Dear design office,

We are a small firm that sells teaching equipment to universities and technical schools. We need an indoor mobile research robot that students can program and researchers can extend. We build to order, often one at a time, and expect 60 a year. It's a mid-priced product: cost matters, but it has to look finished.

It works on dry, level laboratory floors and on the ramps between rooms. It must carry 3 kg, reach 1.5 m/s, climb 10 degrees with its load, and run 4 hours on a charge at a mean draw of 30 W. It should turn round on the spot in a lane 600 mm wide. One person lifts it onto a bench, so please stay under 13 kg, and within 450 mm wide, 400 mm long and 250 mm high. Charging mustn't need any dismantling.

Our course software fixes three items:
- a standard Mini-ITX computer board, 170 x 170 mm;
- a laser scanner with a 50 mm square base and a 42 mm head, 69 mm high in all, held by two M3 screws on the diagonal of a 40 mm square. It needs at least 200 degrees of free view;
- a depth camera, 180 x 35 x 25 mm, with two lugs 6 mm apart for an M4 pivot 20.5 mm below its middle. Students tilt it by hand, at least 15 degrees up and down.

It should also notice close obstacles ahead and at both front quarters without the scanner.

Students will run it into furniture. It must take a push of 250 N on the front and 150 N on the camera. A stop control within easy reach must halt it from full speed, loaded, within 1 m.

Our workshop does sheet metal and general machining. Tooling has to pay for itself at this volume, and one person assembles and repairs each robot with hand tools.

---

**1. What the brief asks of the drive and frame**

I allow 11.5 kg for the robot, so 14.5 kg with payload.
- Climbing 10 degrees: 14.5 x 9.81 x sin 10° = 24.7 N. On two 125 mm wheels that is 0.77 N m each, or about 0.86 N m with rolling resistance.
- Speed: 1.5 m/s / (π x 0.125 m) = 3.8 turns a second, or 229 rpm.
- Energy: 30 W x 4 h = 120 Wh.
- Abuse: 250 N on the nose and 150 N on the camera.

**2. Turning on the spot: two driven wheels and a caster**

Car-type steering can't turn on the spot. Four driven wheels can, but with axles 190 mm apart they scrub: 0.7 x 142 N x 95 mm = 9.4 N m resists each turn, and the job takes four motors or a belt on each side. Two side wheels and one swivel caster turn freely.

The axle lies 130 mm behind the nose. The tail narrows at 30 degrees a side to 216 mm, so its corners sweep a radius of √(108² + 234²) = 258 mm. Square corners would sweep 286 mm and leave only 14 mm a side in the 600 mm lane.

**3. Keeping the caster on the floor**

Nothing supports the nose, so the weight must stay behind the axle. The battery, the heaviest item, stands directly behind the motors, its middle 74.5 mm behind the axle.

I choose a sealed lead-acid block of 12 V and 10 Ah (120 Wh, 3.4 kg). A lithium pack of about 1 kg would cost more and take away 2.4 kg x 9.81 x 74.5 mm = 1.8 N m of the moment that holds the caster down.

I estimate that 69 N of braking at the tyres lifts the caster. The controller is therefore limited to 52 N, and the payload belongs on the back of the cover.

**4. Gearmotors in line with the wheels**

- Each 12 V brushed motor gives 0.069 N m. Through 24:1 at 70% that is 1.16 N m; I rate it at 1.1 N m against the 0.86 N m needed.
- Gearhead, motor and encoder are 133 mm long. Two in line leave 51 mm between the encoders.
- The wheel runs directly on the gearhead's 12 mm shaft. A separate axle would need two bearings, 28 mm over both, and a coupling on each side, and only about 25 mm a side is free.
- The price is bearing load. If a wheel drops off a 20 mm edge I estimate 710 N. The wheel is about 37 mm outside the outer bearing and the bearings are 20 mm apart, so the outer one sees 710 x 57/20 = 2.0 kN against a static rating of 2.36 kN.
- A 4 x 4 x 14 key drives a stainless hub. At 2.8 N m its flank sees 467 N / (10 x 1.5 mm²) = 31 MPa.

**5. A folded chassis with a raised tail**

A moulded chassis can't repay its tool at 60 a year, and a machined one wastes metal. Laser-cut and folded 5052 sheet needs no tool of its own. Tub and tail are 2.5 mm, and the front wall, decks and battery hood 2 mm.

The tub's floor is 18 mm up, to keep the battery low. The tail's floor is 43 mm up, the height of the caster. Eight M4 screws join them. The tub's rear wall isn't folded to its side walls, so welded corner angles carry the caster's load across.

The front wall has five facets, each turned 20 degrees from the next. Each holds an ultrasonic and an infrared sensor, so the sensors point ahead and to both quarters without separate mounts. With 250 N at mid-height, its middle facet is weakest where the ultrasonic sensor's holes leave 82.5 mm of width: 125 N x 29 mm over 82.5 x 2²/6 mm³ = 66 MPa.

**6. A camera mast that survives a shove**

A push tilts the camera back onto its stop. The 150 N then acts 105 mm above the posts' sockets and puts 7.9 N m into each of two 10 mm posts, or 83 MPa.

Standing on the 2 mm deck alone, the mast would wobble. The posts stand instead in a 10 mm cross beam of 6061, which for its width is (10/2)³ = 125 times as stiff as the sheet. It rests on the two motor brackets, and those stand on the tub's floor.

The camera's lugs straddle a tongue on the mast cap. Two disc springs give about 0.5 N m of friction, and sloped faces stop the tilt at 20 degrees each way.

**7. A cover that clears the scanner's view**

An injection mould this size can't pay, and folded sheet would look like a box. The cover is vacuum-formed from 4 mm ABS to about 2.7 mm. This needs one raised tool, and a skirt that leans 4 degrees to release.

The scanner's head stands through a flat nose. At scanning height the brow lies about 78 mm behind the scanner at 148 mm out, so the view is about 2 x (90 + 28) = 236 degrees.

**8. How the rest is made**

- Motor brackets and mast cap: milled 6061. Cross beam: laser outline, then milled sockets and threads.
- Hubs, wheel centres and posts: turned. The hub's keyway is broached.
- Tyres: natural rubber vulcanised onto the wheel centres in a small mould.
- Both circuit boards: four screw holes and keyed sockets.
- Bought: gearmotors, caster, battery, motor controller, converters, sensors, USB hub, router, fan, switches and fasteners.

**9. Leads and stopping**

- A 40 A fuse sits on the battery, and a 30 A panel fuse protects the motor supply (two channels of 12 A peak).
- Leads between tub and tail pass two grommeted windows in the tub's rear wall. The battery's leads cross the main deck only inside the battery's own opening, so the deck lifts off over them.
- On the power board, no plug fits another's socket.
- The stop button is on the tail's right wall. It cuts the motor supply and closes each motor over 1 ohm, which brakes it.
- The camera's lead has a slack loop for the tilt.

**10. Assembly and service**

1. Weld the corner angles, coat the sheets, and press in the nuts.
2. Fit battery brackets to the tub. Fit caster, switches and power board to the tail, then join the two.
3. Fit controller, converters, motor brackets and gearmotors.
4. Fit the front wall with its sensors, then the front deck with the scanner.
5. Lower in the battery.
6. Build up the main deck aside with beam, posts, hood and computer, and set it on.
7. Fit the cover, then the camera, then the wheels.

For service, with camera and cover off, five plugs and eight screws free the main deck and open up battery and motors.

**11. Check against the brief**

- Size: met. 409 x 364 x 215 mm against 450 x 400 x 250, about 369 mm long over the screw heads, and 219 mm high with the camera fully tilted.
- Mass: 11.5 kg estimated, under 13 kg; to be weighed.
- Turning lane: met, 516 of 600 mm.
- Payload: 3 kg on the back of the cover; the cover's stiffness is to be tested.
- Speed: met. At 12 V and rated torque the wheel turns at 5700 rpm / 24 = 237 rpm against the 229 needed, and a level floor asks under a tenth of that torque.
- 10 degree slope: torque met, 1.1 against 0.86 N m. Ramp entry missed: the nose, 18 mm up and 130 mm ahead, grounds at about 8 degrees, so a ramp must begin at 7 degrees or less. A 10 degree ramp needs (130 - 62.5 x tan 5°) x tan 10° = 22 mm there, so the nose must be raised to clear that before release. The battery stands on the same floor with only 5.5 mm of foam between it and the hood, so the heights of the hood and the computer on it have to be worked out anew.
- 4 hours: to be tested. The battery's 120 Wh just cover a mean of 30 W, with nothing in hand for ageing. At an estimated 42 W, flat out, it lasts under 3 hours. Before release a larger one has to be chosen, and the room for it worked out.
- Charging: met, through a socket in the tail.
- Computer, scanner and camera: fitted at their own holes. Scanner view about 236 degrees against 200, met.
- Camera tilt: met, 20 degrees each way against 15.
- Close obstacles: sensors face all three directions; coverage to be tested.
- 250 N on the front: met in the wall, at 66 MPa with the whole facet bending, about a third of its yield. On a 69 mm side facet the infrared window leaves 39.2 mm: 125 N x 21 mm over 39.2 x 2²/6 mm³ = 100 MPa, about half. The sensors stand about 2 mm proud of it, so a hit by a narrow table leg is to be tested.
- 150 N on the camera: met in the posts at 83 MPa, about a third of 6061-T6's yield, for a push to the rear; other directions and the camera's own lugs are to be tested.
- Stop within 1 m: 0.6 m estimated, to be tested. Easy reach missed: the one button is 72 mm above the floor on the right of the tail, a poor reach from the other sides. Before release a second one must go on top of the cover, clear of the payload. Its seat in the curved skin, and a lead that unplugs when the cover comes off, have to be worked out; the reach of both is to be tried too.
- Extending: four of the hub's seven USB ports are free, under the cover; a way out for added leads has to be worked out.
- Hand tools: screws, plugs, snap fits, adhesive and a cable tie join all that isn't welded, pressed, soldered or vulcanised beforehand; one person's assembly is to be tried.
- Tooling: one forming tool and one small tyre mould; not costed. Both, and the robot itself, must be priced for 60 a year before release.

One thing I don't accept:
- There is no holding brake. Switched off on a 10 degree ramp, the robot may creep at up to 0.5 m/s. Before release each wheel needs a brake that holds without power and closes only once the robot has slowed, so that the caster stays down. It must grip the wheel itself, as a longer motor couldn't be lowered in past the other one, and whatever it draws counts toward the 30 W. The model still has the nose 18 mm up, the 10 Ah battery and only one stop button, and it lacks these brakes and a way out for added leads.

Trade-offs I accept:
- The outer wheel bearing has little margin in a drop.
- The camera must come off before the cover.
- The ferrite on the camera's lead can shift when the robot is turned over.

design.py (build123d, millimetres) builds the pieces and their assembly, and ends with product, the parts list, where each made piece names the folder of its shop programs. Its other words: bodies: what moves as one, the first standing still; joins: how the copies of a body hold; joints: a tree, each at 0 in the pose drawn; holds_by: the pair that keeps a setting, or hand, or load; stops: copies that meet at the end of a range; couples: gears, screws, belts and cables; rolls: how it runs on the floor; cables: drawn only; order: each copy with the way it comes from, and how far; show: about six seconds of the product at work; along: threaded on before the wire is fixed; carries: the load of its use; yearly: how many are made in a year; spec: the ratings, loads, sizes and flows of such a product; drives: what moves each axis; tools: tool points with their payload; unit: two parts of one bought reducer or screw. Part 1 of 3:

FILE: design.py
"""A two-wheeled indoor research robot with a swivel caster under its tail.

x runs along the axle to the robot's left, the nose points to -y, z is up. The sheet pieces and the
cover are built about the robot's origin, on the floor under the middle of the axle.
"""
import functools
import math

from build123d import *
from build123d.topology import SkipClean


def sin(angle):
    return math.sin(math.radians(angle))


def cos(angle):
    return math.cos(math.radians(angle))


def tan(angle):
    return math.tan(math.radians(angle))


# ---------------------------------------------------------------- sizes

# Chassis
HALF_WIDTH, NOSE_Y, TAIL_Y = 165, -130, 234
FLOOR_Z, FRONT_DECK_Z, DECK_Z, TAIL_Z = 18, 86, 104, 43  # undersides of tub and tail, tops of the decks
THICK, THIN = 2.5, 2  # sheet of tub, corner angles and tail, sheet of all the rest; every inside bend radius is one thickness
FLOOR_TOP, FRONT_WALL_TOP, WALL_TOP = FLOOR_Z + THICK, FRONT_DECK_Z - THIN, DECK_Z - THIN
WALL_X = HALF_WIDTH - THICK  # inside of the tub's side walls
STEP_Y, TUB_END_Y = -30, 129
TAPER_Y, TAPER = 135, 30
TAPER_LENGTH = (TAIL_Y - TAPER_Y) / cos(TAPER)
TAIL_HALF = HALF_WIDTH - TAPER_LENGTH * sin(TAPER)
MIDDLE_FACET, FACET_TURN = 94, 20
SIDE_FACET = (HALF_WIDTH - MIDDLE_FACET / 2) / (cos(FACET_TURN) + cos(2 * FACET_TURN))
CORNERS = [(MIDDLE_FACET / 2, NOSE_Y)]  # of the left half of the nose
for _turn in (FACET_TURN, 2 * FACET_TURN):
    CORNERS.append((CORNERS[-1][0] + SIDE_FACET * cos(_turn), CORNERS[-1][1] + SIDE_FACET * sin(_turn)))
TAB_WIDTH, TAB_RELIEF = 28, 2
TAB_LENGTH, TAB_SCREW = 19, 11.5
NOSE_WINDOW, NOSE_WINDOW_AT = (62, 30), (69, -74)
RISER_X, RISER_FLANGE_X, RISER_END_Y = (36, 156), 122, -9
TUB_WINDOW, TUB_WINDOW_AT = (36, 30), (106, 78)  # cable ways into the tail
DECK_WINDOW, DECK_WINDOW_AT = (26, 22), (105, 142)
EAR_X, TAIL_FLANGE, TAIL_FLANGE_WIDTH = (130, 151), (16, 72), 21
TAIL_SCREW_Z, TAIL_SCREW_PITCH = 64, 26
CORNER_LEGS, CORNER_HEIGHT = (30, 36), 74  # the angles in the tub's rear corners: along the rear and the side wall
TAIL_WEB_X, TAIL_WEB_SCREW_X = 86, 80  # the middle of the tail's front wall, between the cable ways
HOOD_HALF, HOOD_Y, HOOD_Z, HOOD_FLANGE = 90, (22, 127), 126, 16
HOOD_NOTCH_X, HOOD_NOTCH_Y = -50, (42, 117)  # over the battery's terminals
BEAM, BEAM_Y, BEAM_END_X = 10, (-8, 22), (124, 161)  # under the mast
VENT, VENT_PITCH = 4, 9  # air slots
INLETS, INLET_LENGTH, INLET_AT = 8, 50, (-75, -55)  # in the tub's floor
OUTLETS, OUTLET_LENGTH, OUTLET_Z = 15, 36, 76  # in the tail's rear wall

# Screw holes: clearance, and the shank holes of self-clinching nuts with their bodies (diameter, height)
CLEAR = {2.5: 2.8, 3: 3.4, 4: 4.5, 5: 5.5}
CLINCH = {3: (4.2, 6.3, 1.5), 4: (5.4, 7.9, 2)}
PITCH = {2.5: 0.45, 3: 0.5, 4: 0.7, 5: 0.8}
SOCKET_HEAD = {2.5: (4.5, 2), 3: (5.5, 2.5), 4: (7, 3)}  # ISO 4762: head, key
BUTTON_HEAD = {3: (5.7, 1.65, 2), 4: (7.6, 2.2, 2.5), 5: (9.5, 2.75, 3)}  # ISO 7380: head, height, key
SUNK_HEAD = {3: (6.72, 3.5, 2), 4: (8.96, 5.7, 2.5)}  # ISO 10642: head, the hole that leaves a third of the tub's sheet, key

# Drive: stations along the axle, from the robot's middle
TRACK, WHEEL_D, WHEEL_WIDTH = 383.5, 125, 25.5
AXLE_Z, WHEEL_X = WHEEL_D / 2, TRACK / 2
TYRE_CROWN, TYRE_EDGE, RIM_D = 2, 1.5, 98
RIB_D, RIB_WIDTH = 102, 8  # keys the tyre
DISH_D, DISH_FILLET, WEB = 88, 3, (-6, 4)  # the web's faces, from the wheel's middle plane
BRACKET_WEB, BRACKET_LENGTH, BRACKET_WIDTH, BRACKET_REBATE = 4, 20, 52, 3
BRACKET_X, BRACKET_TOP = WALL_X - BRACKET_LENGTH, WALL_TOP - BEAM
BRACKET_SCREW, BRACKET_TAP, WALL_HOLE = (151, 20), 12, 19
GEAR_X = WALL_X - BRACKET_WEB  # face of the gearhead
GEAR_D, GEAR_LENGTH, MOTOR_LENGTH, ENCODER_D, ENCODER_LENGTH = 42, 58, 61, 34, 14
GEAR_PILOT, GEAR_CIRCLE, GEAR_TAP, GEAR_POCKET, RATIO = 28, 35, 12, 42.5, 24
# The wheel runs on the gearhead's shaft, in two 6001 bearings 20 apart. Dropped off a 20 mm sill it takes 710 N,
# and the outer bearing 2 kN of its static rating of 2.36 kN
GEAR_SHAFT, SHAFT_PLAY, SHAFT_LENGTH, SHAFT_TAP = 12, 0.02, 30, 12.5
SHAFT_END_X = GEAR_X + SHAFT_LENGTH
KEY, KEY_LENGTH, KEY_SEAT, KEYWAY, KEY_X = 4, 14, 2.5, 1.8, 178.5  # DIN 6885 A; 2.8 N m presses its flank with 31 MPa
HUB_D, HUB_PRESS, HUB_FLANGE_D, HUB_FLANGE, HUB_X, HUB_SET_X = 20, 0.06, 28, 2, (170, 203.5), 174.5
HUB_RECESS, CHIP_GROOVE = 4, (16, 3)  # the groove at the bottom of the bore lets the broach run out
LEAD_IN, SMALL_LEAD_IN = 0.5, 0.3

# Caster
CASTER_Y, CASTER_TRAIL, CASTER_WHEEL_D, CASTER_WHEEL_WIDTH, CASTER_PLATE, CASTER_HOLES = 185, 15, 30, 12, 46, 36

# Range sensors, on each facet: across, and up from the floor
SONAR_Z, SONAR_D, SONAR_SCREW = 62, 16, (9, 7)
IR_Z, IR_WINDOW, IR_SCREW = 37, (30, 9), 18.5
LED_AT, LED_HOLE, SENSOR_SPACER = (25, 68), 6.5, 8
SENSOR_BOARD, SENSOR_BOARD_HOLES, SENSOR_BOARD_Z, SENSOR_BOARD_SPACER = (92, 54), (82, 45), 52.5, 30
PCB = 1.6
FACET_PLUGS = [(41, -2), (23, 21), (0, 21), (-23, 21), (-23, -2)]  # on the sensor board
LED_PLUGS = [(41, 12), (27, 14), (0, 14), (-24, 14), (-41, 12)]
PLUG_TURNS = (-90, 0, 0, 0, 90)
SENSOR_USB_PLUG, SENSOR_BATTERY_PLUG = (-36, 0), (-26, -20)
SONAR_PLUG = (4.5, 4)  # on the back of its board

# Scanner, mast and camera
SCANNER_Y, SCANNER_BASE, SCANNER_BASE_HEIGHT, SCANNER_HEIGHT, SCANNER_D = -88, 50, 41, 69, 42  # the cover's brow leaves it 236 of its 240 degrees
POST_X, POST_D, POST_TAP, CAP_Z = 11, 10, 12, 164
POST_SOCKET, POST_PLAY = 7, 0.03  # the posts pass the deck and stand in the cross beam
POST_Z = WALL_TOP - POST_SOCKET
POST_LENGTH, POST_SPIGOT = CAP_Z - POST_Z, DECK_Z - POST_Z
CAP, TONGUE, PIVOT_Z = (34, 14, 4), 6, 181.5
CAMERA, CAMERA_FRONT, CAMERA_RISE, LUG = (180, 35, 25), -18, 20.5, 3.5
PIVOT_HOLE, TILT, FORK = 4.1, 20, TONGUE + 0.04  # the lugs as the pivot screw draws them in
TONGUE_TOP, TONGUE_BACK, TONGUE_FILLET = 7, 14, 6  # above and behind the pivot
STOP_DISTANCE = CAMERA_RISE - CAMERA[2] / 2  # from the pivot to the camera's underside
RIDGE_Y = (STOP_DISTANCE - TONGUE_TOP * cos(TILT)) / sin(TILT)  # where the tongue's two stop faces begin
LENS_X, LENS_D, MICROPHONE_X = (-28, 23, 50), 18, 70.5
DISC_SPRING, PIVOT_WASHER = 0.45, 0.8  # DIN 2093 A 8, pressed from 0.6 to 210 N, which holds the camera with 0.5 N m
TIE_Z, CAMERA_LEAD, CAMERA_LEAD_Z = 134, 3, 200  # the cable tie on the mast and the lead's socket
FERRITE, FERRITE_AT = (15, 20), (-12, 51)

# Supply and electronics
BATTERY, BATTERY_Y, BATTERY_MAT, BATTERY_FOAM = (151, 98, 95), 74.5, 3, 8  # 12 V 10 Ah block
BATTERY_Z = FLOOR_TOP + BATTERY_MAT
BATTERY_POLES = [(-62, -22), (-62, 22)]  # plus, minus
POLE_TOP, SPADE, FLAG_AT = 101, (9, 6.35, 0.8), (-12.5, 9)  # F2 terminals, and where a lead leaves its receptacle
BATTERY_PLAY, BATTERY_SET, BATTERY_SCREW = (0.2, 0.7), 2, (89, 28)
CONTROLLER_AT, CONTROLLER, CONTROLLER_HOLES = (73.5, -54), 73, 63.5
TERMINALS = [(-28.5, 7.5 * k - 18.75) for k in range(6)]  # right motor, supply, left motor
SIGNAL_X, SIGNAL_Y = 28.5, {"usb": -17, "logic": -5.5, "right encoder": 5.5, "left encoder": 17}  # the controller's sockets
CONVERTER_AT, CONVERTER_HOLES = (132, 76), 66  # 5 V on the left, the computer's 12 V on the right
MAIN_FUSE, MAIN_FUSE_AT = (11, 16, 32), (82, 92)  # on the battery's right end: its size, and its middle in y and z
EDGE_STRIP, EDGE_STRIP_WALL = (5.5, 90), 1.5
FAN, FAN_HEIGHT, FAN_HOLES, FAN_OPENING, FAN_AT = 40, 10, 32, 36, (-92, 163)
POWER_BOARD, POWER_BOARD_HOLES, POWER_BOARD_Y, POWER_BOARD_STANDOFF = (110, 70), (100, 60), 185, 12
# Keyed connectors: across, thick, height of the socket, and height with its plug
CONNECTORS = {"XT60": (15.5, 8.1, 16, 24), "Mini-Fit": (13.8, 9.6, 12.8, 23), "Micro-Fit": (9.7, 7.4, 9.9, 17.6), "VH": (15.8, 8.5, 10.9, 16.5),
              "XH": (14.9, 5.8, 7, 9.8), **{f"PH{pins}": (2 * pins + 1.9, 4.5, 6, 8) for pins in (2, 3, 4, 7)}}
SHROUD, PLUG_DEPTH = 0.6, 0.75  # a socket's wall, and the share of its height that the plug enters
# On the power board no plug fits another's socket: kind, place, turn
POWER_PLUGS = {"Inlet": ("XT60", (-30, -19.4), -90), "Drive": ("XT60", (30, -19.4), -90), "Panel": ("Mini-Fit", (-41, 13), 0),
               "Converter": ("Micro-Fit", (1, 13), 0), "Brake": ("VH", (48, 11), 90), "Signal": ("XH", (-14, 27), 0)}
XT60_PITCH = 7.2
SOCKET_PINS = {"XT60": (2, XT60_PITCH, 4.5), "VH": (4, 3.96, 1.7)}  # the thick pins' count, pitch and hole
USB_B_LEGS, USB_B_LEG_HOLE = (6.02, -1.1), 2.3  # of the socket's shell
ITX, ITX_AT, ITX_Z, ITX_SPACER = 170, (-2.6, 113.3), 134, 30
# Mini-ITX: 154.94 x 157.48; seen from above with the ports away, the hole on their right is set in by 22.86. The ports face right
ITX_HOLES = [(77.47, 34.6), (-77.47, 34.6), (77.47, 192.08), (-54.61, 192.08)]
PLATE_Z, PLATE, PLATE_SLOT, PLATE_SLOT_Y = ITX_Z + PCB + ITX_SPACER, (165, 168), (88, 32), 151
SSD, SSD_Y, SSD_HOLES = (100, 70, 7), 182, (76.6, 61.72)  # 2.5 inch drive, SFF-8201
SSD_END = SSD_HOLES[0] / 2 + 14  # the end with the SATA socket
BOX_X, CARRIER, CARRIER_Y, BOX_Y = 106, (22, 84), 4, 28
USB_HUB, HUB_PORT_Y, HUB_PORT_PITCH, ROUTER = (24, 98, 24), 16, 11, (26, 64, 40)
CHARGE_AT, FUSE_AT, SWITCH_AT, STOP_AT = (30, 84), (43, 62), (56, 84), (88, 72)  # along the tail's right wall, and up
ROCKER_HOLE, FUSE_TABS = (19.2, 12.9), 2.5
STOP_THREAD, STOP_HEAD, STOP_DEPTH = 16, (28, 10), 32  # a mushroom head by the rear corner, clear of the wheel, for a hand or a foot

# Cover
COVER_WALL, COVER_SCREW_RISE, COVER_HOLE = 2.7, 11, 5  # formed from 4 mm sheet
COVER_DRAFT = 4  # the skirt leans so that it leaves the tool
COVER_SIDE_Y, COVER_REAR_X = 84, 82
COVER_LAND = 20  # flat across the nose's corner, so that the front screw clamps on its bracket
COVER_BRACKET_FOOT, COVER_BRACKET_TONGUE, COVER_BRACKET_HOLES, COVER_BRACKET_SET = (22, 18), 14, (5.5, 12.5), 2
SCANNER_HOLE, MAST_OPENING = 44, (37, 18)
MAST_NOTCH = (24, 28)  # behind the camera
# Roof, from the nose to the tail: centre line y, z; edge of the body y, z; share of the nose's facets; y of the rib's foot
ROOF = [
    (-131.4, 66, -63.3, 66, 1, -28), (-130.7, 76, -62.6, 76, 1, -24), (-130, 86, -61.9, 86, 1, -20),
    (-129.3, 96, -61.2, 96, 1, -16), (-128.6, 106, -60.5, 106, 1, -12), (-127.9, 116, -59, 114, 0.8, -8),
    (-125, 126, -55, 120, 0.3, -4), (-116, 132, -49, 124, 0, 0), (-100, 133, -40, 127, 0, 4),
    (-80, 133, -29, 130, 0, 8), (-59, 132, -19, 133, 0, 12), (-44, 133, -10, 137, 0, 16),
    (-36, 143, -3, 144, 0, 21), (-29, 155, 4, 151, 0, 27), (-18, 166, 14, 160, 0, 34),
    (-1, 175, 28, 170, 0, 43), (26, 184, 47, 182, 0, 55), (58, 192, 68, 191, 0, 72),
    (88, 197, 90, 195, 0, 92), (112, 199, 112, 197, 0, 112), (128, 199, 127, 197, 0, 127),
    (142, 198, 140, 195, 0, 140), (160, 195, 154, 190, 0, 153), (185, 187, 173, 175, 0, 166),
    (208, 175, 193, 158, 0, 176), (223, 159, 210, 143, 0, 183), (230, 142, 224, 132, 0, 188),
    (232.5, 126, 232.5, 126, 0, 192), (233.3, 114, 233.3, 114, 0, 195), (234, 104, 234, 104, 0, 198),
    (234.7, 94, 234.7, 94, 0, 201), (235.4, 84, 235.4, 84, 0, 204), (236.1, 74, 236.1, 74, 0, 207),
    (236.8, 64, 236.8, 64, 0, 210)]
# Flanks, at even heights: z, half width, and the angles at which they close in toward the nose and the tail
FLANK = [
    (44, 167.9, 0, 30), (56, 167.1, 0, 30), (68, 166.3, 0, 30), (80, 165.4, 0, 30), (92, 164.6, 0, 30),
    (104, 163.7, 0, 30), (116, 162.9, 0, 30), (128, 162.1, 3, 32), (140, 159.5, 9, 33), (152, 154.5, 13, 34),
    (164, 149, 17, 34), (176, 143, 20, 35), (188, 135, 22, 35), (200, 119, 22, 35), (212, 95, 22, 35), (224, 65, 22, 35)]
FLANK_BEND_Y, RIB_FOOT_Z = 50, 60
COVER_PATCHES = [Plane.YZ.offset(x) for x in (-128, -62, 62, 128)] + [Plane.XZ.offset(-y) for y in (-45, 61, 157)]  # part the skin into faces

# ---------------------------------------------------------------- places

UP, DOWN, FORE, AFT = (0, 0, 1), (0, 0, -1), (0, -1, 0), (0, 1, 0)
FLIP = Rot(180, 0, 0)
ON_FACE = (Align.CENTER, Align.CENTER, Align.MIN)
UNDER_FACE = (Align.CENTER, Align.CENTER, Align.MAX)


def seats(points, z, way=UP):
    """Places of screw heads on a level face; the heads point the given way."""
    return [Pos(x, y, z) * (FLIP if way == DOWN else Location()) for x, y in points]


def both(*points):
    """Points on the left, and their images on the right."""
    return [(side * x, y) for side in (1, -1) for x, y in points]


def four(size, at=(0, 0)):
    """The corners of a hole pattern."""
    return [(at[0] + i * size[0] / 2, at[1] + k * size[1] / 2) for i in (1, -1) for k in (1, -1)]


def behind(screws, grip):
    """Places on the far side of what the screws pass, facing away from the heads."""
    return [screw * Pos(0, 0, -grip) * FLIP for screw in screws]


def upright(x, y, turn):
    """A wall's outer face, turned from the nose toward the left: x along it, y up from the floor, z outward."""
    return Location(Plane((x, y, 0), (cos(turn), sin(turn), 0), (sin(turn), -cos(turn), 0)))


def axles(x, z=AXLE_Z):
    """The left and the right drive axis at a station: z outward, y up."""
    return [upright(side * x, 0, side * 90) * Pos(0, z) for side in (1, -1)]


_middles = [((a[0] + b[0]) / 2, (a[1] + b[1]) / 2) for a, b in zip(CORNERS, CORNERS[1:])]
FACETS = [upright(math.copysign(_middles[abs(k) - 1][0], k), _middles[abs(k) - 1][1], k * FACET_TURN) if k else upright(0, NOSE_Y, 0) for k in range(-2, 3)]
TAB_POINTS = [tuple((facet * Pos(0, 0, -TAB_SCREW)).position)[:2] for facet in FACETS]
SWITCH_WALL = upright(-HALF_WIDTH, TAPER_Y, -90 - TAPER)
CHARGE_SEAT, FUSE_SEAT, SWITCH_SEAT, STOP_SEAT = (SWITCH_WALL * Pos(-along, z) for along, z in (CHARGE_AT, FUSE_AT, SWITCH_AT, STOP_AT))

NOSE_FLOOR_SCREWS = seats(TAB_POINTS, FLOOR_Z, DOWN)
NOSE_DECK_SCREWS = seats(TAB_POINTS, FRONT_DECK_Z)
SONAR_SCREWS = [facet * Pos(k * SONAR_SCREW[0], SONAR_Z - k * SONAR_SCREW[1]) for facet in FACETS for k in (-1, 1)]
IR_SCREWS = [facet * Pos(k * IR_SCREW, IR_Z) for facet in FACETS for k in (-1, 1)]
SENSOR_SCREWS = SONAR_SCREWS + IR_SCREWS
LED_SEATS = [facet * Pos(LED_AT) for facet in FACETS]
FACET_SCREWS = [FACETS[2] * Pos(p) for p in four(SENSOR_BOARD_HOLES, (0, SENSOR_BOARD_Z))]
SENSOR_BOARD_SEAT = FACETS[2] * Pos(0, SENSOR_BOARD_Z, -THIN - SENSOR_BOARD_SPACER) * Rot(0, 180, 0)
SENSOR_BOARD_SCREWS = behind(FACET_SCREWS, THIN + SENSOR_BOARD_SPACER + PCB)
GEAR_POINTS = [(GEAR_CIRCLE / 2 * cos(a), GEAR_CIRCLE / 2 * sin(a)) for a in (45, 135, 225, 315)]
GEAR_SCREWS = [axis * Pos(p) for axis in axles(HALF_WIDTH) for p in GEAR_POINTS]
BRACKET_POINTS = four([2 * size for size in BRACKET_SCREW])
FOOT_SCREWS = seats(BRACKET_POINTS, FLOOR_Z, DOWN)
EAR_SCREWS, WEB_SCREWS = ([upright(side * x, TUB_END_Y - grip, 0) * Pos(0, TAIL_SCREW_Z + k * TAIL_SCREW_PITCH) for side in (1, -1) for k in (0, 1)]
                          for x, grip in ((sum(EAR_X) / 2, 2 * THICK), (TAIL_WEB_SCREW_X, THICK)))
TUB_WINDOWS = [upright(x, TUB_END_Y, 180) * Pos(0, z) for x, z in both(TUB_WINDOW_AT)]
CORNER_ANGLES = [Location(Plane((side * WALL_X, TUB_END_Y - THICK, TAIL_SCREW_Z), (0, 0, -side), FORE)) for side in (1, -1)]
CASTER_SCREWS = seats(four((CASTER_HOLES, CASTER_HOLES), (0, CASTER_Y)), TAIL_Z - THIN, DOWN)
BATTERY_SCREWS = seats(four((2 * BATTERY_SCREW[0], 2 * BATTERY_SCREW[1]), (0, BATTERY_Y)), FLOOR_Z, DOWN)
CONTROLLER_SEAT = Pos(*CONTROLLER_AT, FLOOR_TOP)
CONTROLLER_SCREWS = seats(four((CONTROLLER_HOLES, CONTROLLER_HOLES), CONTROLLER_AT), FLOOR_Z, DOWN)
CONVERTER_SEATS = seats(both(CONVERTER_AT), FLOOR_TOP)
CONVERTER_SCREWS = seats(both(*[(CONVERTER_AT[0], CONVERTER_AT[1] + k * CONVERTER_HOLES / 2) for k in (-1, 1)]), FLOOR_Z, DOWN)
SUNK_SCREWS = {4: GEAR_SCREWS + FOOT_SCREWS + NOSE_FLOOR_SCREWS, 3: CONVERTER_SCREWS}  # flush in the tub
STANDOFFS = seats(four(POWER_BOARD_HOLES, (0, POWER_BOARD_Y)), TAIL_Z)
POWER_BOARD_SEAT = Pos(0, POWER_BOARD_Y, TAIL_Z + POWER_BOARD_STANDOFF)
POWER_BOARD_SCREWS = [standoff * Pos(0, 0, POWER_BOARD_STANDOFF + PCB) for standoff in STANDOFFS]
RISER_SCREWS = seats(both((95, -17)), DECK_Z)
TAIL_DECK_SCREWS = seats(both((139, 153)), DECK_Z)
BRACKET_DECK_SCREWS, BEAM_SCREWS = seats(BRACKET_POINTS, DECK_Z), seats(both((133, 16)), DECK_Z)
HOOD_FRONT_SCREWS, HOOD_REAR_SCREWS = (seats(both((60, y)), DECK_Z + THIN) for y in (HOOD_Y[0] - 9, HOOD_Y[1] + 9))
FAN_SEAT, FAN_SCREWS = Pos(*FAN_AT, DECK_Z), seats(four((FAN_HOLES, FAN_HOLES), FAN_AT), DECK_Z + FAN_HEIGHT)
MAIN_FUSE_SEAT = Pos(-(BATTERY[0] + MAIN_FUSE[0]) / 2, *MAIN_FUSE_AT)
SCANNER_POINTS = [(20, -20), (-20, 20)]
SCANNER_SCREWS = seats([(x, SCANNER_Y + y) for x, y in SCANNER_POINTS], FRONT_WALL_TOP, DOWN)
POST_SCREWS, CAP_SCREWS = seats(both((POST_X, 0)), BRACKET_TOP, DOWN), seats(both((POST_X, 0)), CAP_Z + CAP[2])
SSD_SCREWS = seats(four(SSD_HOLES, (0, SSD_Y)), WALL_TOP, DOWN)
HOOD_SPACER_SCREWS, DECK_SPACER_SCREWS = seats(ITX_HOLES[:2], HOOD_Z - THIN, DOWN), seats(ITX_HOLES[2:], WALL_TOP, DOWN)
PLATE_SCREWS = seats(ITX_HOLES, PLATE_Z + THIN)
CARRIERS = seats(both((BOX_X, CARRIER_Y)), DECK_Z)
CARRIER_HOLES = both((5.5, 11))
CARRIER_SCREWS = [carrier * Pos(x, y, THIN) for carrier in CARRIERS for x, y in CARRIER_HOLES]

# The cover's brackets stand at the inside of its rim, with y outward
_inside = COVER_WALL + 0.1
COVER_BRACKETS = [
    *(Pos(side * MIDDLE_FACET / 2, NOSE_Y, FRONT_DECK_Z) * Rot(0, 0, 180 + side * FACET_TURN / 2) * Pos(0, -_inside - 0.05 - COVER_LAND / 2 * tan(FACET_TURN / 2)) for side in (1, -1)),
    *(Pos(side * FLANK[5][1], COVER_SIDE_Y, DECK_Z) * Rot(0, 0, -side * 90) * Pos(0, -_inside) for side in (1, -1)),
    *(Pos(side * COVER_REAR_X, TAIL_Y, DECK_Z) * Pos(0, -_inside) for side in (1, -1))]
COVER_BRACKET_FACE = Rot(COVER_DRAFT - 90, 0, 0) * Pos(0, -COVER_SCREW_RISE)
COVER_SCREWS = [bracket * COVER_BRACKET_FACE * Pos(0, 0, _inside + 0.04) for bracket in COVER_BRACKETS]
COVER_BRACKET_SCREWS = [bracket * Pos(x, y, THIN) for bracket in COVER_BRACKETS for x, y in both((COVER_BRACKET_HOLES[0], -COVER_BRACKET_HOLES[1]))]

# Self-clinching nuts, by the piece that they are pressed into
TAIL_NUTS = behind(EAR_SCREWS, 3 * THICK) + behind(WEB_SCREWS, 2 * THICK) + behind(CASTER_SCREWS, THIN + THICK) + behind(TAIL_DECK_SCREWS, THIN + THICK)
FRONT_WALL_NUTS = behind(NOSE_FLOOR_SCREWS, THICK + THIN) + behind(NOSE_DECK_SCREWS, 2 * THIN)
RISER_NUTS, HOOD_NUTS = behind(RISER_SCREWS, 2 * THIN), behind(HOOD_REAR_SCREWS, 2 * THIN)
FRONT_DECK_NUTS = behind(COVER_BRACKET_SCREWS[:4], 2 * THIN)
DECK_NUTS = behind(COVER_BRACKET_SCREWS[4:], 2 * THIN) + behind(FAN_SCREWS, FAN_HEIGHT + THIN)
BATTERY_NUTS = behind(BATTERY_SCREWS, THICK + THIN)
COVER_NUTS = behind([bracket * COVER_BRACKET_FACE for bracket in COVER_BRACKETS], THIN)

PIVOT = Pos(0, 0, PIVOT_Z)
PIVOT_STACK = [upright(FORK / 2 + LUG + rise, 0, 90) * Pos(0, PIVOT_Z) for rise in (0, *(PIVOT_WASHER + k * DISC_SPRING for k in range(3)))]  # washer, two springs, screw
CAMERA_SOCKET = upright(0, CAMERA_FRONT + CAMERA[1], 180) * Pos(0, CAMERA_LEAD_Z)
FERRITE_SEAT = upright(*FERRITE_AT, -135) * Pos(0, CAMERA_LEAD_Z)
HUB_SEAT, ROUTER_SEAT = Pos(BOX_X, BOX_Y, DECK_Z + THIN), Pos(-BOX_X, BOX_Y, DECK_Z + THIN)
HUB_PORTS = [Pos(0, HUB_PORT_Y + k * HUB_PORT_PITCH, USB_HUB[2]) for k in range(7)]
HUB_INLET = upright(USB_HUB[0] / 2, USB_HUB[1] - 8, 90) * Pos(0, 8)
ROUTER_PORT = Pos(0, 14, ROUTER[2])
# Sockets of the computer, on its right edge, about the board's middle
IO_X = -ITX / 2
IO_USB = [upright(IO_X, y, -90) * Pos(0, z) for y in (2, 22) for z in (7, 16)]
IO_NETWORK, IO_INLET = (upright(IO_X, y, -90) * Pos(0, 10) for y in (44, 62))
IO_SATA, IO_FAN = upright(43, 76, 180) * Pos(0, 10), Pos(-72, 78, PCB)  # at its rear edge
COMPUTER_SEAT = Pos(*ITX_AT, ITX_Z)
USB_PLUGS = [HUB_SEAT * HUB_PORTS[k] for k in (0, 4, 6)] + [COMPUTER_SEAT * IO_USB[k] for k in (1, 3, 0)]
SUPPLY_PLUGS = [HUB_SEAT * HUB_INLET, COMPUTER_SEAT * IO_INLET]
NETWORK_PLUGS = [ROUTER_SEAT * ROUTER_PORT, COMPUTER_SEAT * IO_NETWORK]
SSD_SEAT, SATA_SOCKET = Pos(0, SSD_Y, DECK_Z), upright(SSD_END, 0, 90) * Pos(0, SSD[2] / 2)
SATA_PLUGS = [SSD_SEAT * SATA_SOCKET, COMPUTER_SEAT * IO_SATA]
POLES = [Pos(x, BATTERY_Y + y, BATTERY_Z + POLE_TOP - SPADE[2] / 2) for x, y in BATTERY_POLES]
SONARS, INFRAREDS = ([facet * Pos(0, z, -THIN - SENSOR_SPACER) for facet in FACETS] for z in (SONAR_Z, IR_Z))
SONAR_SOCKET, IR_SOCKET = Pos(*SONAR_PLUG, -PCB) * FLIP, Pos(0, 0, -PCB) * FLIP
SIGNAL_SOCKETS = {name: Pos(SIGNAL_X, y, 8) * Rot(0, 0, 90) for name, y in SIGNAL_Y.items()}
POWER_SOCKETS = {name: POWER_BOARD_SEAT * Pos(*at, PCB) * Rot(0, 0, turn) for name, (_, at, turn) in POWER_PLUGS.items()}
FACET_SOCKETS, LED_SOCKETS = ([SENSOR_BOARD_SEAT * Pos(*at, PCB) * Rot(0, 0, turn) for at, turn in zip(plugs, PLUG_TURNS)] for plugs in (FACET_PLUGS, LED_PLUGS))
SENSE_SOCKET, SENSOR_USB_SOCKET = (SENSOR_BOARD_SEAT * Pos(*at, PCB) for at in (SENSOR_BATTERY_PLUG, SENSOR_USB_PLUG))
FOUR_PIN_PLUGS = [sonar * SONAR_SOCKET for sonar in SONARS] + [CONTROLLER_SEAT * SIGNAL_SOCKETS[f"{side} encoder"] for side in ("left", "right")]
THREE_PIN_PLUGS = [infrared * IR_SOCKET for infrared in INFRAREDS] + [CONTROLLER_SEAT * SIGNAL_SOCKETS["logic"], COMPUTER_SEAT * IO_FAN]
CONTROLLER_USB = SIGNAL_SOCKETS["usb"] * Pos(0, 0, 7)
USB_A, RJ45, SATA, PLUG_GRIP = (12, 4.5, 9), (11.7, 8, 12), (40, 3.5, 5), 0.04  # a plug's nose: across, thick, deep
USB_B, USB_MINI_B, USB_C, BARREL = (8.45, 7.8, 9), (6.8, 3, 6), (8.3, 2.5, 6.5), (5.5, 9.5)
USB_B_SOCKET, BARREL_GRIP = (12, 11, 16), 16

# ---------------------------------------------------------------- features used in many pieces


def outline(plane, points):
    """A polygon on a plane; a third number rounds that corner."""
    with BuildSketch() as shape:
        Polygon(*[p[:2] for p in points], align=None)
        for x, y, radius in (p for p in points if len(p) == 3):
            fillet(shape.vertices().sort_by_distance((x, y, 0))[0], radius)
    return plane * shape.sketch


def panel(plane, points, thickness):
    """Adds a flat of sheet on a plane."""
    extrude(outline(plane, points), thickness, dir=plane.z_dir)


def edge_of(plane, point, heading):
    """The plane at an edge of a flat: x along the edge, y out of the sheet toward heading."""
    return Plane(plane.location * Pos(point) * Rot(0, 0, heading - 90))


def fold(edge, start, end, angle, thickness):
    """Adds a bend along an edge, upward if the angle is positive, and gives the plane of the flat beyond it."""
    centre = edge.origin + edge.z_dir * (2 * thickness if angle > 0 else -thickness)
    axis = Axis(centre, edge.x_dir * math.copysign(1, angle))
    section = outline(Plane(edge.origin, edge.x_dir, -edge.y_dir), [(start, 0), (end, 0), (end, thickness), (start, thickness)])
    revolve(section, axis, abs(angle))
    lift = Pos(0, 0, 2 * thickness if angle > 0 else -thickness)
    return Plane(edge.location * lift * Rot(angle, 0, 0) * lift.inverse())


def flange(start, end, length, radius=2):
    """The outline of a plain flange with rounded outer corners."""
    return [(start, 0), (end, 0), (end, length, radius), (start, length, radius)]


def pierce(places, diameter, reach=6):
    """Holes through the sheet at these places."""
    with Locations(*places):
        Cylinder(diameter / 2, 2 * reach, mode=Mode.SUBTRACT)


def window(places, size, radius, reach=6):
    """Rounded openings through the sheet at these places."""
    with BuildSketch(*[Plane(place) for place in places]) as shape:
        RectangleRounded(*size, radius)
    extrude(shape.sketch, reach, both=True, mode=Mode.SUBTRACT)


def blind(places, diameter, depth, drill=None, past=3):
    """Blind holes that end in a drill's point; for a thread, the tap drill goes on past it."""
    core = (drill or diameter) / 2
    tip = depth + (past if drill else 0)
    steps = [(diameter / 2, -depth), (core, -depth)] if drill else []
    hole = Solid.revolve(outline(Plane.XZ, [(0, 0), (diameter / 2, 0), *steps, (core, -tip), (0, -tip - core / tan(59))]).face(), 360, Axis.Z)
    with Locations(*places):
        add(hole, mode=Mode.SUBTRACT)


def turned(points, mode=Mode.ADD):
    """Revolves a section of (diameter, z) or (diameter, z, corner radius) about z."""
    revolve(outline(Plane.XZ, [(p[0] / 2, *p[1:]) for p in points]), Axis.Z, mode=mode)


def block(x, y, z, mode=Mode.ADD):
    """A box between limits."""
    with Locations((sum(x) / 2, sum(y) / 2, sum(z) / 2)):
        Box(x[1] - x[0], y[1] - y[0], z[1] - z[0], mode=mode)


def rod(diameter, z, mode=Mode.ADD, at=(0, 0)):
    """A cylinder along z between limits."""
    with Locations((*at, sum(z) / 2)):
        Cylinder(diameter / 2, z[1] - z[0], mode=mode)


def vents(place, count, length):
    """A row of air slots through the sheet."""
    with BuildSketch(Plane(place)) as slots:
        with GridLocations(VENT_PITCH, 0, count, 1):
            SlotOverall(length, VENT, rotation=90)
    extrude(slots.sketch, THICK + 0.5, both=True, mode=Mode.SUBTRACT)


def plug_nose(kind, place, grow=0, mode=Mode.ADD):
    """What a plug puts into its socket; a cut corner lets it in one way only."""
    across, thick, height, _ = CONNECTORS[kind]
    x, y, mouth = (across + grow) / 2 - SHROUD, (thick + grow) / 2 - SHROUD, Plane(place * Pos(0, 0, height))
    extrude(outline(mouth, [(-x, -y), (x, -y), (x, y - 1), (x - 1, y), (-x, y)]), PLUG_DEPTH * height, dir=-mouth.z_dir, mode=mode)


def socket(kind, place):
    """Adds a keyed socket."""
    with Locations(place):
        Box(*CONNECTORS[kind][:3], align=ON_FACE)
    plug_nose(kind, place, mode=Mode.SUBTRACT)


# ---------------------------------------------------------------- chassis, folded from 5052 sheet


def make_tub():
    """Floor, side walls and rear wall in one blank."""
    bend = 2 * THICK
    side_x, rear_y, front_y = HALF_WIDTH - bend, TUB_END_Y - bend, CORNERS[2][1] + 2
    low, high = FRONT_WALL_TOP - FLOOR_Z - bend, WALL_TOP - FLOOR_Z - bend
    floor = Plane.XY.offset(FLOOR_Z)
    with BuildPart() as tub:
        nose_end = (side_x, CORNERS[2][1] - bend * tan(2 * FACET_TURN))
        panel(floor, [(0, NOSE_Y), *CORNERS[:2], nose_end, (side_x, rear_y - 2), (side_x - 2, rear_y), (0, rear_y)], THICK)
        side = fold(edge_of(floor, (side_x, 0), 0), 2 - rear_y, -front_y, 90, THICK)
        panel(side, [(2 - rear_y, 0), (-front_y, 0), (-front_y, low), (-STEP_Y, low), (-STEP_Y, high), (-TUB_END_Y, high), (-TUB_END_Y, 2), (2 - rear_y, 2)], THICK)
        rear = fold(edge_of(floor, (0, rear_y), 90), 0, side_x - 2, 90, THICK)
        panel(rear, [(0, 0), (side_x - 2, 0), (side_x - 2, 2), (WALL_X - 0.5, 2), (WALL_X - 0.5, high), (0, high)], THICK)
        mirror(about=Plane.YZ)
        pierce(EAR_SCREWS + WEB_SCREWS, CLEAR[4])
        with BuildSketch(*[Plane(screw) for screw in BATTERY_SCREWS]):
            SlotCenterToCenter(BATTERY_SET, CLEAR[4])  # the brackets are set against the battery
        extrude(amount=-THICK, mode=Mode.SUBTRACT)
        pierce(CONTROLLER_SCREWS, CLEAR[3], 3)
        for d, screws in SUNK_SCREWS.items():
            head, hole, _ = SUNK_HEAD[d]
            with Locations(*screws):
                CounterSinkHole(hole / 2, head / 2, THICK + 0.5, 90)
        pierce(axles(HALF_WIDTH), WALL_HOLE, 3)
        window(TUB_WINDOWS, TUB_WINDOW, 6, 3)
        vents(Pos(*INLET_AT, FLOOR_Z), INLETS, INLET_LENGTH)
    return tub.part


def make_corner_angle():
    """Welded into a rear corner of the tub and screwed to an ear of the tail, it passes the caster's load on to the side wall"""
    bend, half, (rear, side) = 2 * THICK, CORNER_HEIGHT / 2, CORNER_LEGS
    with BuildPart() as angle:
        panel(Plane.XY, [(-half, -rear, 2), (half, -rear, 2), (half, -bend), (-half, -bend)], THICK)
        panel(fold(edge_of(Plane.XY, (0, -bend), 90), -half, half, 90, THICK), flange(-half, half, side - bend), THICK)
        # Two holes take the screws, and the lowest a plug weld, so that one piece serves both sides
        pierce(seats([(k * TAIL_SCREW_PITCH, sum(EAR_X) / 2 - WALL_X) for k in (-1, 0, 1)], 0), CLEAR[4], 3)
    return angle.part


def make_front_wall():
    """Five facets in one strip. Each has a tab bent in at the top and the bottom, for deck and floor."""
    setback, bend = 2 * THIN * tan(FACET_TURN / 2), 2 * THIN
    tab, gap = TAB_WIDTH / 2, TAB_WIDTH / 2 + TAB_RELIEF
    with BuildPart() as wall:
        for k, facet in enumerate(FACETS):
            face = Plane(facet * Rot(0, 180, 0))
            half = (MIDDLE_FACET if k == 2 else SIDE_FACET) / 2
            start, end = -half + setback * (k < 4), half - setback * (k > 0)
            notch = [(-gap, 0), (-gap, bend + 1), (-tab, bend + 1), (-tab, bend), (tab, bend), (tab, bend + 1), (gap, bend + 1), (gap, 0)]
            lower = [(x, FLOOR_TOP + y) for x, y in [(start, 0), *notch, (end, 0)]]
            upper = [(x, FRONT_WALL_TOP - y) for x, y in [(end, 0), *notch[::-1], (start, 0)]]
            panel(face, lower + upper, THIN)
            for z, heading in ((FLOOR_TOP + bend, 270), (FRONT_WALL_TOP - bend, 90)):
                panel(fold(edge_of(face, (0, z), heading), -tab, tab, 90, THIN), flange(-tab, tab, TAB_LENGTH - bend, 3), THIN)
            if k > 0:
                fold(edge_of(face, (end, 0), 0), -FRONT_WALL_TOP, -FLOOR_TOP, FACET_TURN, THIN)
        pierce([facet * Pos(0, SONAR_Z) for facet in FACETS], SONAR_D + 0.5, 3)
        window([facet * Pos(0, IR_Z) for facet in FACETS], IR_WINDOW, 0.5, 3)
        pierce(SENSOR_SCREWS, CLEAR[2.5], 3)
        pierce(LED_SEATS, LED_HOLE, 3)
        pierce(FACET_SCREWS, CLEAR[3], 3)
        pierce(FRONT_WALL_NUTS, CLINCH[4][0], 3)
    return wall.part


def make_front_deck():
    """The low deck of the nose. Two risers step up and reach under the main deck."""
    deck, edge_y = Plane.XY.offset(FRONT_WALL_TOP), STEP_Y - 2 * THIN
    inner, outer = RISER_X
    rise = WALL_TOP - FRONT_WALL_TOP - 4 * THIN
    with BuildPart() as sheet:
        panel(deck, [(0, NOSE_Y), *CORNERS, (HALF_WIDTH, STEP_Y - 0.5), (outer + 2.5, STEP_Y - 0.5), (outer + 2.5, edge_y - 1.5), (outer, edge_y - 1.5),
                     (outer, edge_y), (inner, edge_y), (inner, edge_y - 2), (0, edge_y - 2)], THIN)
        riser = fold(edge_of(deck, (0, edge_y), 90), inner, outer, 90, THIN)
        panel(riser, [(inner, 0), (outer, 0), (outer, rise + 2 * THIN), (RISER_FLANGE_X + 2, rise + 2 * THIN), (RISER_FLANGE_X + 2, rise - 1),
                      (RISER_FLANGE_X, rise - 1), (RISER_FLANGE_X, rise), (inner, rise)], THIN)
        top = fold(edge_of(riser, (0, rise), 90), inner, RISER_FLANGE_X, -90, THIN)
        panel(top, flange(inner, RISER_FLANGE_X, RISER_END_Y - STEP_Y - THIN, 3), THIN)
        mirror(about=Plane.YZ)
        window(seats(both(NOSE_WINDOW_AT), FRONT_DECK_Z), NOSE_WINDOW, 2, 3)
        pierce(NOSE_DECK_SCREWS, CLEAR[4], 3)
        pierce(SCANNER_SCREWS, CLEAR[3], 3)
        pierce(FRONT_DECK_NUTS, CLINCH[3][0], 3)
        pierce(RISER_NUTS, CLINCH[4][0], 3)
    return sheet.part


def make_main_deck():
    """The flat lid of tub and tail; the battery stands through it."""
    half = [(HALF_WIDTH, STEP_Y, 1), (HALF_WIDTH, TAPER_Y), (TAIL_HALF, TAIL_Y, 1)]
    with BuildPart() as deck:
        panel(Plane.XY.offset(WALL_TOP), half + [(-p[0], *p[1:]) for p in half[::-1]], THIN)
        window(seats([(0, BATTERY_Y)], DECK_Z), (2 * HOOD_HALF, BATTERY[1] + 3), 3)
        window(seats([DECK_WINDOW_AT], DECK_Z), DECK_WINDOW, 4)
        pierce([FAN_SEAT], FAN_OPENING)
        pierce(POST_SCREWS, POST_D + 0.5, BEAM + 3)
        pierce(RISER_SCREWS + TAIL_DECK_SCREWS + BRACKET_DECK_SCREWS + BEAM_SCREWS + HOOD_FRONT_SCREWS, CLEAR[4])
        pierce(SSD_SCREWS + DECK_SPACER_SCREWS + CARRIER_SCREWS, CLEAR[3])
        pierce(DECK_NUTS, CLINCH[3][0])
        pierce(HOOD_NUTS, CLINCH[4][0])
    return deck.part


def make_cross_beam():
    """Under the main deck; the posts stand in its sockets, and it takes a push on the mast to the two motor brackets"""
    (inner, outer), end = BEAM_END_X, BRACKET_WIDTH / 2
    half = [(inner, BEAM_Y[0], 5), (inner, -end, 2), (outer, -end, 2), (outer, end, 2), (inner, end), (inner - 10, BEAM_Y[1])]
    with BuildPart() as beam:
        panel(Plane.XY.offset(BRACKET_TOP), half + [(-p[0], *p[1:]) for p in half[::-1]], BEAM)
        with Locations(*seats(both((POST_X, 0)), WALL_TOP)):
            CounterSinkHole(POST_D / 2, POST_D / 2 + LEAD_IN, POST_SOCKET, 90)
        pierce(POST_SCREWS + BRACKET_DECK_SCREWS, CLEAR[4], 2 * BEAM)
        pierce(BEAM_SCREWS + HOOD_FRONT_SCREWS, 4, 2 * BEAM)
        pierce(CARRIER_SCREWS, 3, 2 * BEAM)
    return beam.part


def make_tail():
    """A tapered tray with a raised floor. Its front wall, a web and two ears, is screwed to the tub."""
    bend = 2 * THICK
    floor, high = Plane.XY.offset(TAIL_Z), WALL_TOP - TAIL_Z - bend
    front_y, rear_y, rear_x = TUB_END_Y + bend, TAIL_Y - bend, TAIL_HALF - 4
    side_edge = edge_of(floor, (HALF_WIDTH - bend * cos(TAPER), TAPER_Y - bend * sin(TAPER)), TAPER)
    first, last = 16, TAPER_LENGTH - 6
    side_ends = [tuple(side_edge.from_local_coords((-s, 0)))[:2] for s in (first, last)]
    with BuildPart() as tail:
        panel(floor, [(0, front_y), (EAR_X[1], front_y), (EAR_X[1], side_ends[0][1]), *side_ends, (rear_x - 3, rear_y), (0, rear_y)], THICK)
        front = fold(edge_of(floor, (0, front_y), 270), -EAR_X[1], 0, 90, THICK)
        panel(front, [(0, 0), (-EAR_X[1], 0), (-EAR_X[1], high - 4, 3), (-EAR_X[0], high - 4, 3), (-EAR_X[0], 11, 4),
                      (-TAIL_WEB_X, 11, 4), (-TAIL_WEB_X, high - 4, 3), (0, high - 4)], THICK)
        side = fold(side_edge, -last, -first, 90, THICK)
        a, b = TAIL_FLANGE
        panel(side, [(-first, 0), (-first, 2), (0, 2), (0, high), (2.5 - a, high), (2.5 - a, high - bend - 1.5), (-a, high - bend - 1.5), (-a, high - bend),
                     (-b, high - bend), (-b, high - bend - 1.5), (-b - 2.5, high - bend - 1.5), (-b - 2.5, high), (-TAPER_LENGTH, high),
                     (-TAPER_LENGTH, 2), (-last, 2), (-last, 0)], THICK)
        top = fold(edge_of(side, (0, high - bend), 90), -b, -a, 90, THICK)
        panel(top, flange(-b, -a, TAIL_FLANGE_WIDTH - bend, 3), THICK)
        rear = fold(edge_of(floor, (0, rear_y), 90), 0, rear_x - 3, 90, THICK)
        panel(rear, [(0, 0), (rear_x - 3, 0), (rear_x - 3, 2), (rear_x + 0.5, 2), (rear_x + 0.5, high), (0, high)], THICK)
        mirror(about=Plane.YZ)
        pierce(TAIL_NUTS, CLINCH[4][0], 3)
        pierce(STANDOFFS, CLINCH[3][0], 3)
        pierce([CHARGE_SEAT], 8.2, 3)
        pierce([FUSE_SEAT], 12.2, 3)
        pierce([STOP_SEAT], STOP_THREAD + 0.2, 3)
        window([SWITCH_SEAT], ROCKER_HOLE, 0.1, 3)
        vents(upright(0, TAIL_Y, 180) * Pos(0, OUTLET_Z), OUTLETS, OUTLET_LENGTH)
    return tail.part


def make_battery_hood():
    """A hat section over the battery, which carries the front of the computer."""
    top, bend = Plane.XY.offset(HOOD_Z - THIN), 2 * THIN
    front, rear = HOOD_Y[0] + bend, HOOD_Y[1] - bend
    drop = HOOD_Z - DECK_Z - 2 * bend
    with BuildPart() as hood:
        panel(top, [(-HOOD_HALF, front), (HOOD_HALF, front), (HOOD_HALF, rear), (-HOOD_HALF, rear), (-HOOD_HALF, HOOD_NOTCH_Y[1], 2),
                    (HOOD_NOTCH_X, HOOD_NOTCH_Y[1], 5), (HOOD_NOTCH_X, HOOD_NOTCH_Y[0], 5), (-HOOD_HALF, HOOD_NOTCH_Y[0], 2)], THIN)
        for y, heading in ((front, 270), (rear, 90)):
            wall = fold(edge_of(top, (0, y), heading), -HOOD_HALF, HOOD_HALF, -90, THIN)
            panel(wall, [(-HOOD_HALF, 0), (HOOD_HALF, 0), (HOOD_HALF, drop), (-HOOD_HALF, drop)], THIN)
            foot = fold(edge_of(wall, (0, drop), 90), -HOOD_HALF, HOOD_HALF, 90, THIN)
            panel(foot, flange(-HOOD_HALF, HOOD_HALF, HOOD_FLANGE - THIN, 3), THIN)
        pierce(HOOD_FRONT_SCREWS + HOOD_REAR_SCREWS, CLEAR[4], 3)
        pierce(HOOD_SPACER_SCREWS, CLEAR[3], 3)
    return hood.part


def make_battery_bracket():
    """An angle at each end of the battery, with two ears round its corners"""
    bend, half = 2 * THIN, BATTERY[1] / 2 + BATTERY_PLAY[1] - THIN
    screw_x, foot_half = BATTERY_SCREW[0] - BATTERY[0] / 2 - BATTERY_PLAY[0], half - 1
    with BuildPart() as bracket:
        panel(Plane.XY, [(bend, -foot_half), (screw_x + 7, -foot_half, 3), (screw_x + 7, foot_half, 3), (bend, foot_half)], THIN)
        back = fold(edge_of(Plane.XY, (bend, 0), 180), -foot_half, foot_half, 90, THIN)
        panel(back, [(-foot_half, 0), (foot_half, 0), (foot_half, 3), (half, 3), (half, 24), (-half, 24), (-half, 3), (-foot_half, 3)], THIN)
        for y, heading, span in ((half, 0, (-24, -3)), (-half, 180, (3, 24))):
            panel(fold(edge_of(back, (y, 0), heading), *span, -90, THIN), flange(*span, 12, 3), THIN)
        pierce(seats([(screw_x, k * BATTERY_SCREW[1]) for k in (1, -1)], 0), CLINCH[4][0], 3)
    return bracket.part

def make_cover_bracket():
    """A small angle whose tongue leans with the cover's draft; its slots set it against the cover"""
    angle, (width, depth), tongue = 90 + COVER_DRAFT, COVER_BRACKET_FOOT, COVER_BRACKET_TONGUE / 2
    bend = 2 * THIN * tan(angle / 2)
    half = [(tongue, -bend), (tongue, -bend - 3), (width / 2, -bend - 3, 2), (width / 2, -depth, 2)]
    with BuildPart() as bracket:
        panel(Plane.XY, half + [(-p[0], *p[1:]) for p in half[::-1]], THIN)
        panel(fold(edge_of(Plane.XY, (0, -bend), 90), -tongue, tongue, angle, THIN), flange(-tongue, tongue, COVER_SCREW_RISE + tongue - bend), THIN)
        with BuildSketch():
            with Locations(*both((COVER_BRACKET_HOLES[0], -COVER_BRACKET_HOLES[1]))):
                SlotCenterToCenter(COVER_BRACKET_SET, CLEAR[3], rotation=90)
        extrude(amount=THIN, mode=Mode.SUBTRACT)
        pierce([COVER_BRACKET_FACE], CLINCH[4][0], 3)
    return bracket.part


def make_upper_plate():
    """Shields the computer, and leads the fan's draught along its heat sink."""
    with BuildPart() as plate:
        with BuildSketch():
            with Locations((0, ITX_AT[1])):
                RectangleRounded(*PLATE, 3)
            with Locations((0, PLATE_SLOT_Y)):
                SlotOverall(*PLATE_SLOT, mode=Mode.SUBTRACT)
            with Locations(*ITX_HOLES):
                Circle(CLEAR[3] / 2, mode=Mode.SUBTRACT)
        extrude(amount=THIN)
    return plate.part


def make_carrier_strip():
    """The USB hub and the router are each stuck to one, and come off the deck with it."""
    with BuildPart() as strip:
        with BuildSketch():
            RectangleRounded(*CARRIER, 2, align=(Align.CENTER, Align.MIN))
            with Locations(*CARRIER_HOLES):
                Circle(CLEAR[3] / 2, mode=Mode.SUBTRACT)
        extrude(amount=THIN)
    return strip.part


def make_battery_mat():
    """Rubber under the battery"""
    with BuildPart() as mat:
        with BuildSketch():
            RectangleRounded(BATTERY[0] - 6, BATTERY[1] - 6, 5)
        extrude(amount=BATTERY_MAT)
    return mat.part


def make_battery_foam():
    """Foam that the hood presses onto the battery"""
    with BuildPart() as foam:
        with BuildSketch():
            RectangleRounded(80, 60, 5)
        extrude(amount=BATTERY_FOAM)
    return foam.part


# ---------------------------------------------------------------- cover, vacuum-formed


def faired(rows, t):
    """The values at t of the smooth curve that the rows guide; t counts rows from the second."""
    k = min(int(t), len(rows) - 4)
    u = t - k
    weights = ((1 - u) ** 3, 3 * u**3 - 6 * u * u + 4, -3 * u**3 + 3 * u * u + 3 * u + 1, u**3)
    return [sum(w * v for w, v in zip(weights, column)) / 6 for column in zip(*rows[k:k + 4])]


def ramp(run, blend):
    """Nothing before 0 and run after it, with the corner rounded over blend."""
    return max(run, 0) if abs(run) >= blend else (run + blend) ** 2 / (4 * blend)


def on_flank(point):
    """The point of the left flank beside this one."""
    _, half, nose, tail = faired(FLANK, (point.Z - FLANK[1][0]) / (FLANK[1][0] - FLANK[0][0]))
    return Vector(half - tan(nose) * ramp(FLANK_BEND_Y - point.Y, 60) - tan(tail) * ramp(point.Y - TAPER_Y, 7), point.Y, point.Z)


def cover_rib(t):
    """A section from rim to rim: up the flank, round the shoulder's crease and over the roof."""
    y0, z0, y1, z1, share, foot_y = faired(ROOF, t)

    def on_roof(x):
        land = (max(x - CORNERS[0][0] + COVER_LAND / 2, 0) + max(x - CORNERS[0][0] - COVER_LAND / 2, 0)) / 2
        facets = tan(FACET_TURN) * land + (tan(2 * FACET_TURN) - tan(FACET_TURN)) * max(x - CORNERS[1][0], 0)
        bow = (x / HALF_WIDTH) ** 2
        return Vector(x, y0 + (y1 - y0) * (share * facets / (CORNERS[2][1] - NOSE_Y) + (1 - share) * bow), z0 + (z1 - z0) * bow)

    shoulder = on_roof(HALF_WIDTH)
    for _ in range(12):
        shoulder = on_roof(on_flank(shoulder).X)
    roof = [on_roof(shoulder.X * k / 28) for k in range(29)]
    drop = Vector(shoulder.X, foot_y, RIB_FOOT_Z) - shoulder
    lead = min(0.12 * (roof[-1] - roof[-2]).length / (on_flank(shoulder + drop / 100) - shoulder).length, 1.4)  # steps as long as the roof's
    half = roof + [on_flank(shoulder + drop * (lead * k / 12 + (1 - lead) * (k / 12) ** 2)) for k in range(1, 13)]
    rib = [Vector(-p.X, p.Y, p.Z) for p in half[:0:-1]] + half
    return [*rib[:7], *((a + b * 2 + c) / 4 for a, b, c in zip(rib[6:], rib[7:-7], rib[8:])), *rib[-7:]]  # rounds the creases


@functools.cache
def cover_body(wall, base_z):
    """The solid under the skin, a wall's thickness inside it, down to base_z."""
    ribs = [cover_rib(k / 2) for k in range(2 * (len(ROOF) - 3) + 1)]

    def tangent(line, k):
        return sum(((b - a).normalized() for a, b in zip(line[max(k - 1, 0):k + 1], line[max(k, 1):k + 2])), Vector())

    runs = list(zip(*ribs))
    net = [[p - tangent(rib, k).cross(tangent(runs[k], i)).normalized() * wall for k, p in enumerate(rib)] for i, rib in enumerate(ribs)]
    skin = Face.make_surface_from_array_of_points(net, tol=0.02, min_deg=3, max_deg=3)
    skin = max(skin.split(Plane.XY.offset(base_z), Keep.ALL), key=lambda face: face.area)
    for plane in COVER_PATCHES:
        skin = Shell([face for patch in skin.split(plane, Keep.ALL) for face in patch.faces()])
    rim = Wire([edge for edge in skin.edges() if abs((edge @ 0.5).Z - base_z) < 0.01])
    return Solid(Shell([*skin.faces(), Face(rim)]))


def mast_opening():
    """Round the mast cap, with a notch behind it for the tongue and the camera's lead."""
    with BuildSketch() as opening:
        SlotOverall(*MAST_OPENING)
        RectangleRounded(*MAST_NOTCH, 4, align=(Align.CENTER, Align.MIN))
    return opening.sketch


def make_cover():
    """Its rim follows the two decks."""
    with BuildPart() as trim:
        block((-200, 200), (STEP_Y - 0.5, 250), (0, DECK_Z))
        rod(SCANNER_HOLE, (DECK_Z, PIVOT_Z), at=(0, SCANNER_Y))
        extrude(Plane.XY.offset(CAP_Z - 10) * mast_opening(), 40)
        with Locations(*COVER_SCREWS):
            Cylinder(COVER_HOLE / 2, 12)
    with SkipClean():
        return cover_body(0, FRONT_DECK_Z) - cover_body(COVER_WALL, FRONT_DECK_Z - 1) - trim.solids()


# ---------------------------------------------------------------- drive; z runs outward along the axle


def make_motor_bracket():
    """Centres the gearhead against the wall, and ties floor, wall and cross beam"""
    low, high, seat = FLOOR_TOP - AXLE_Z, BRACKET_TOP - AXLE_Z, BRACKET_LENGTH - BRACKET_WEB
    legs = [(k * BRACKET_SCREW[1], BRACKET_SCREW[0] - BRACKET_X) for k in (1, -1)]
    with BuildPart() as bracket:
        with BuildSketch():
            with Locations((0, (low + high) / 2)):
                RectangleRounded(BRACKET_WIDTH, high - low, 1)
            with Locations(*GEAR_POINTS):
                Circle(CLEAR[4] / 2, mode=Mode.SUBTRACT)
        extrude(amount=BRACKET_LENGTH)
        turned([(0, 0), (GEAR_POCKET + 2 * LEAD_IN, 0), (GEAR_POCKET, LEAD_IN), (GEAR_POCKET, seat), (GEAR_PILOT + 2 * SMALL_LEAD_IN, seat),
                (GEAR_PILOT, seat + SMALL_LEAD_IN), (GEAR_PILOT, BRACKET_LENGTH), (0, BRACKET_LENGTH)], Mode.SUBTRACT)
        # The rebate clears the tub's bend
        block((-BRACKET_WIDTH, BRACKET_WIDTH), (low, low + BRACKET_REBATE), (BRACKET_LENGTH - BRACKET_REBATE, BRACKET_LENGTH), Mode.SUBTRACT)
        blind([Pos(x, low, z) * Rot(90, 0, 0) for x, z in legs], 4, BRACKET_TAP, 3.3)
        blind([Pos(x, high, z) * Rot(-90, 0, 0) for x, z in legs], 4, BRACKET_TAP, 3.3)
    return bracket.part


def make_hub():
    """A key drives it, the wheel screw draws it onto the shaft's end, and a set screw takes up the play. The wheel is pressed up to its flange."""
    end, bore = HUB_X[1] - HUB_X[0], SHAFT_END_X - HUB_X[0]
    seat, collar = (WHEEL_X + z - HUB_X[0] for z in WEB)
    shank_d, seat_d, (groove_d, groove) = HUB_D - 0.2, HUB_D + HUB_PRESS, CHIP_GROOVE
    with BuildPart() as hub:
        turned([(0, 0), (shank_d - 2 * LEAD_IN, 0), (shank_d, LEAD_IN), (shank_d, seat - 1), (seat_d, seat),
                (seat_d, collar), (HUB_FLANGE_D, collar), (HUB_FLANGE_D, collar + HUB_FLANGE - 1), (HUB_FLANGE_D - 2, collar + HUB_FLANGE), (HUB_D, collar + HUB_FLANGE),
                (HUB_D, end - LEAD_IN), (HUB_D - 2 * LEAD_IN, end), (0, end)])
        turned([(0, 0), (GEAR_SHAFT + 2 * LEAD_IN, 0), (GEAR_SHAFT, LEAD_IN), (GEAR_SHAFT, bore - groove), (groove_d, bore - groove), (groove_d, bore), (0, bore)], Mode.SUBTRACT)
        block((0, GEAR_SHAFT / 2 + KEYWAY), (-KEY / 2, KEY / 2), (0, bore - groove), Mode.SUBTRACT)
        rod(CLEAR[5], (0, end), Mode.SUBTRACT)
        rod(GEAR_SHAFT, (end - HUB_RECESS, end), Mode.SUBTRACT)
        pierce([Pos(0, HUB_D / 2, HUB_SET_X - HUB_X[0]) * Rot(-90, 0, 0)], 4, HUB_D / 2)
    return hub.part
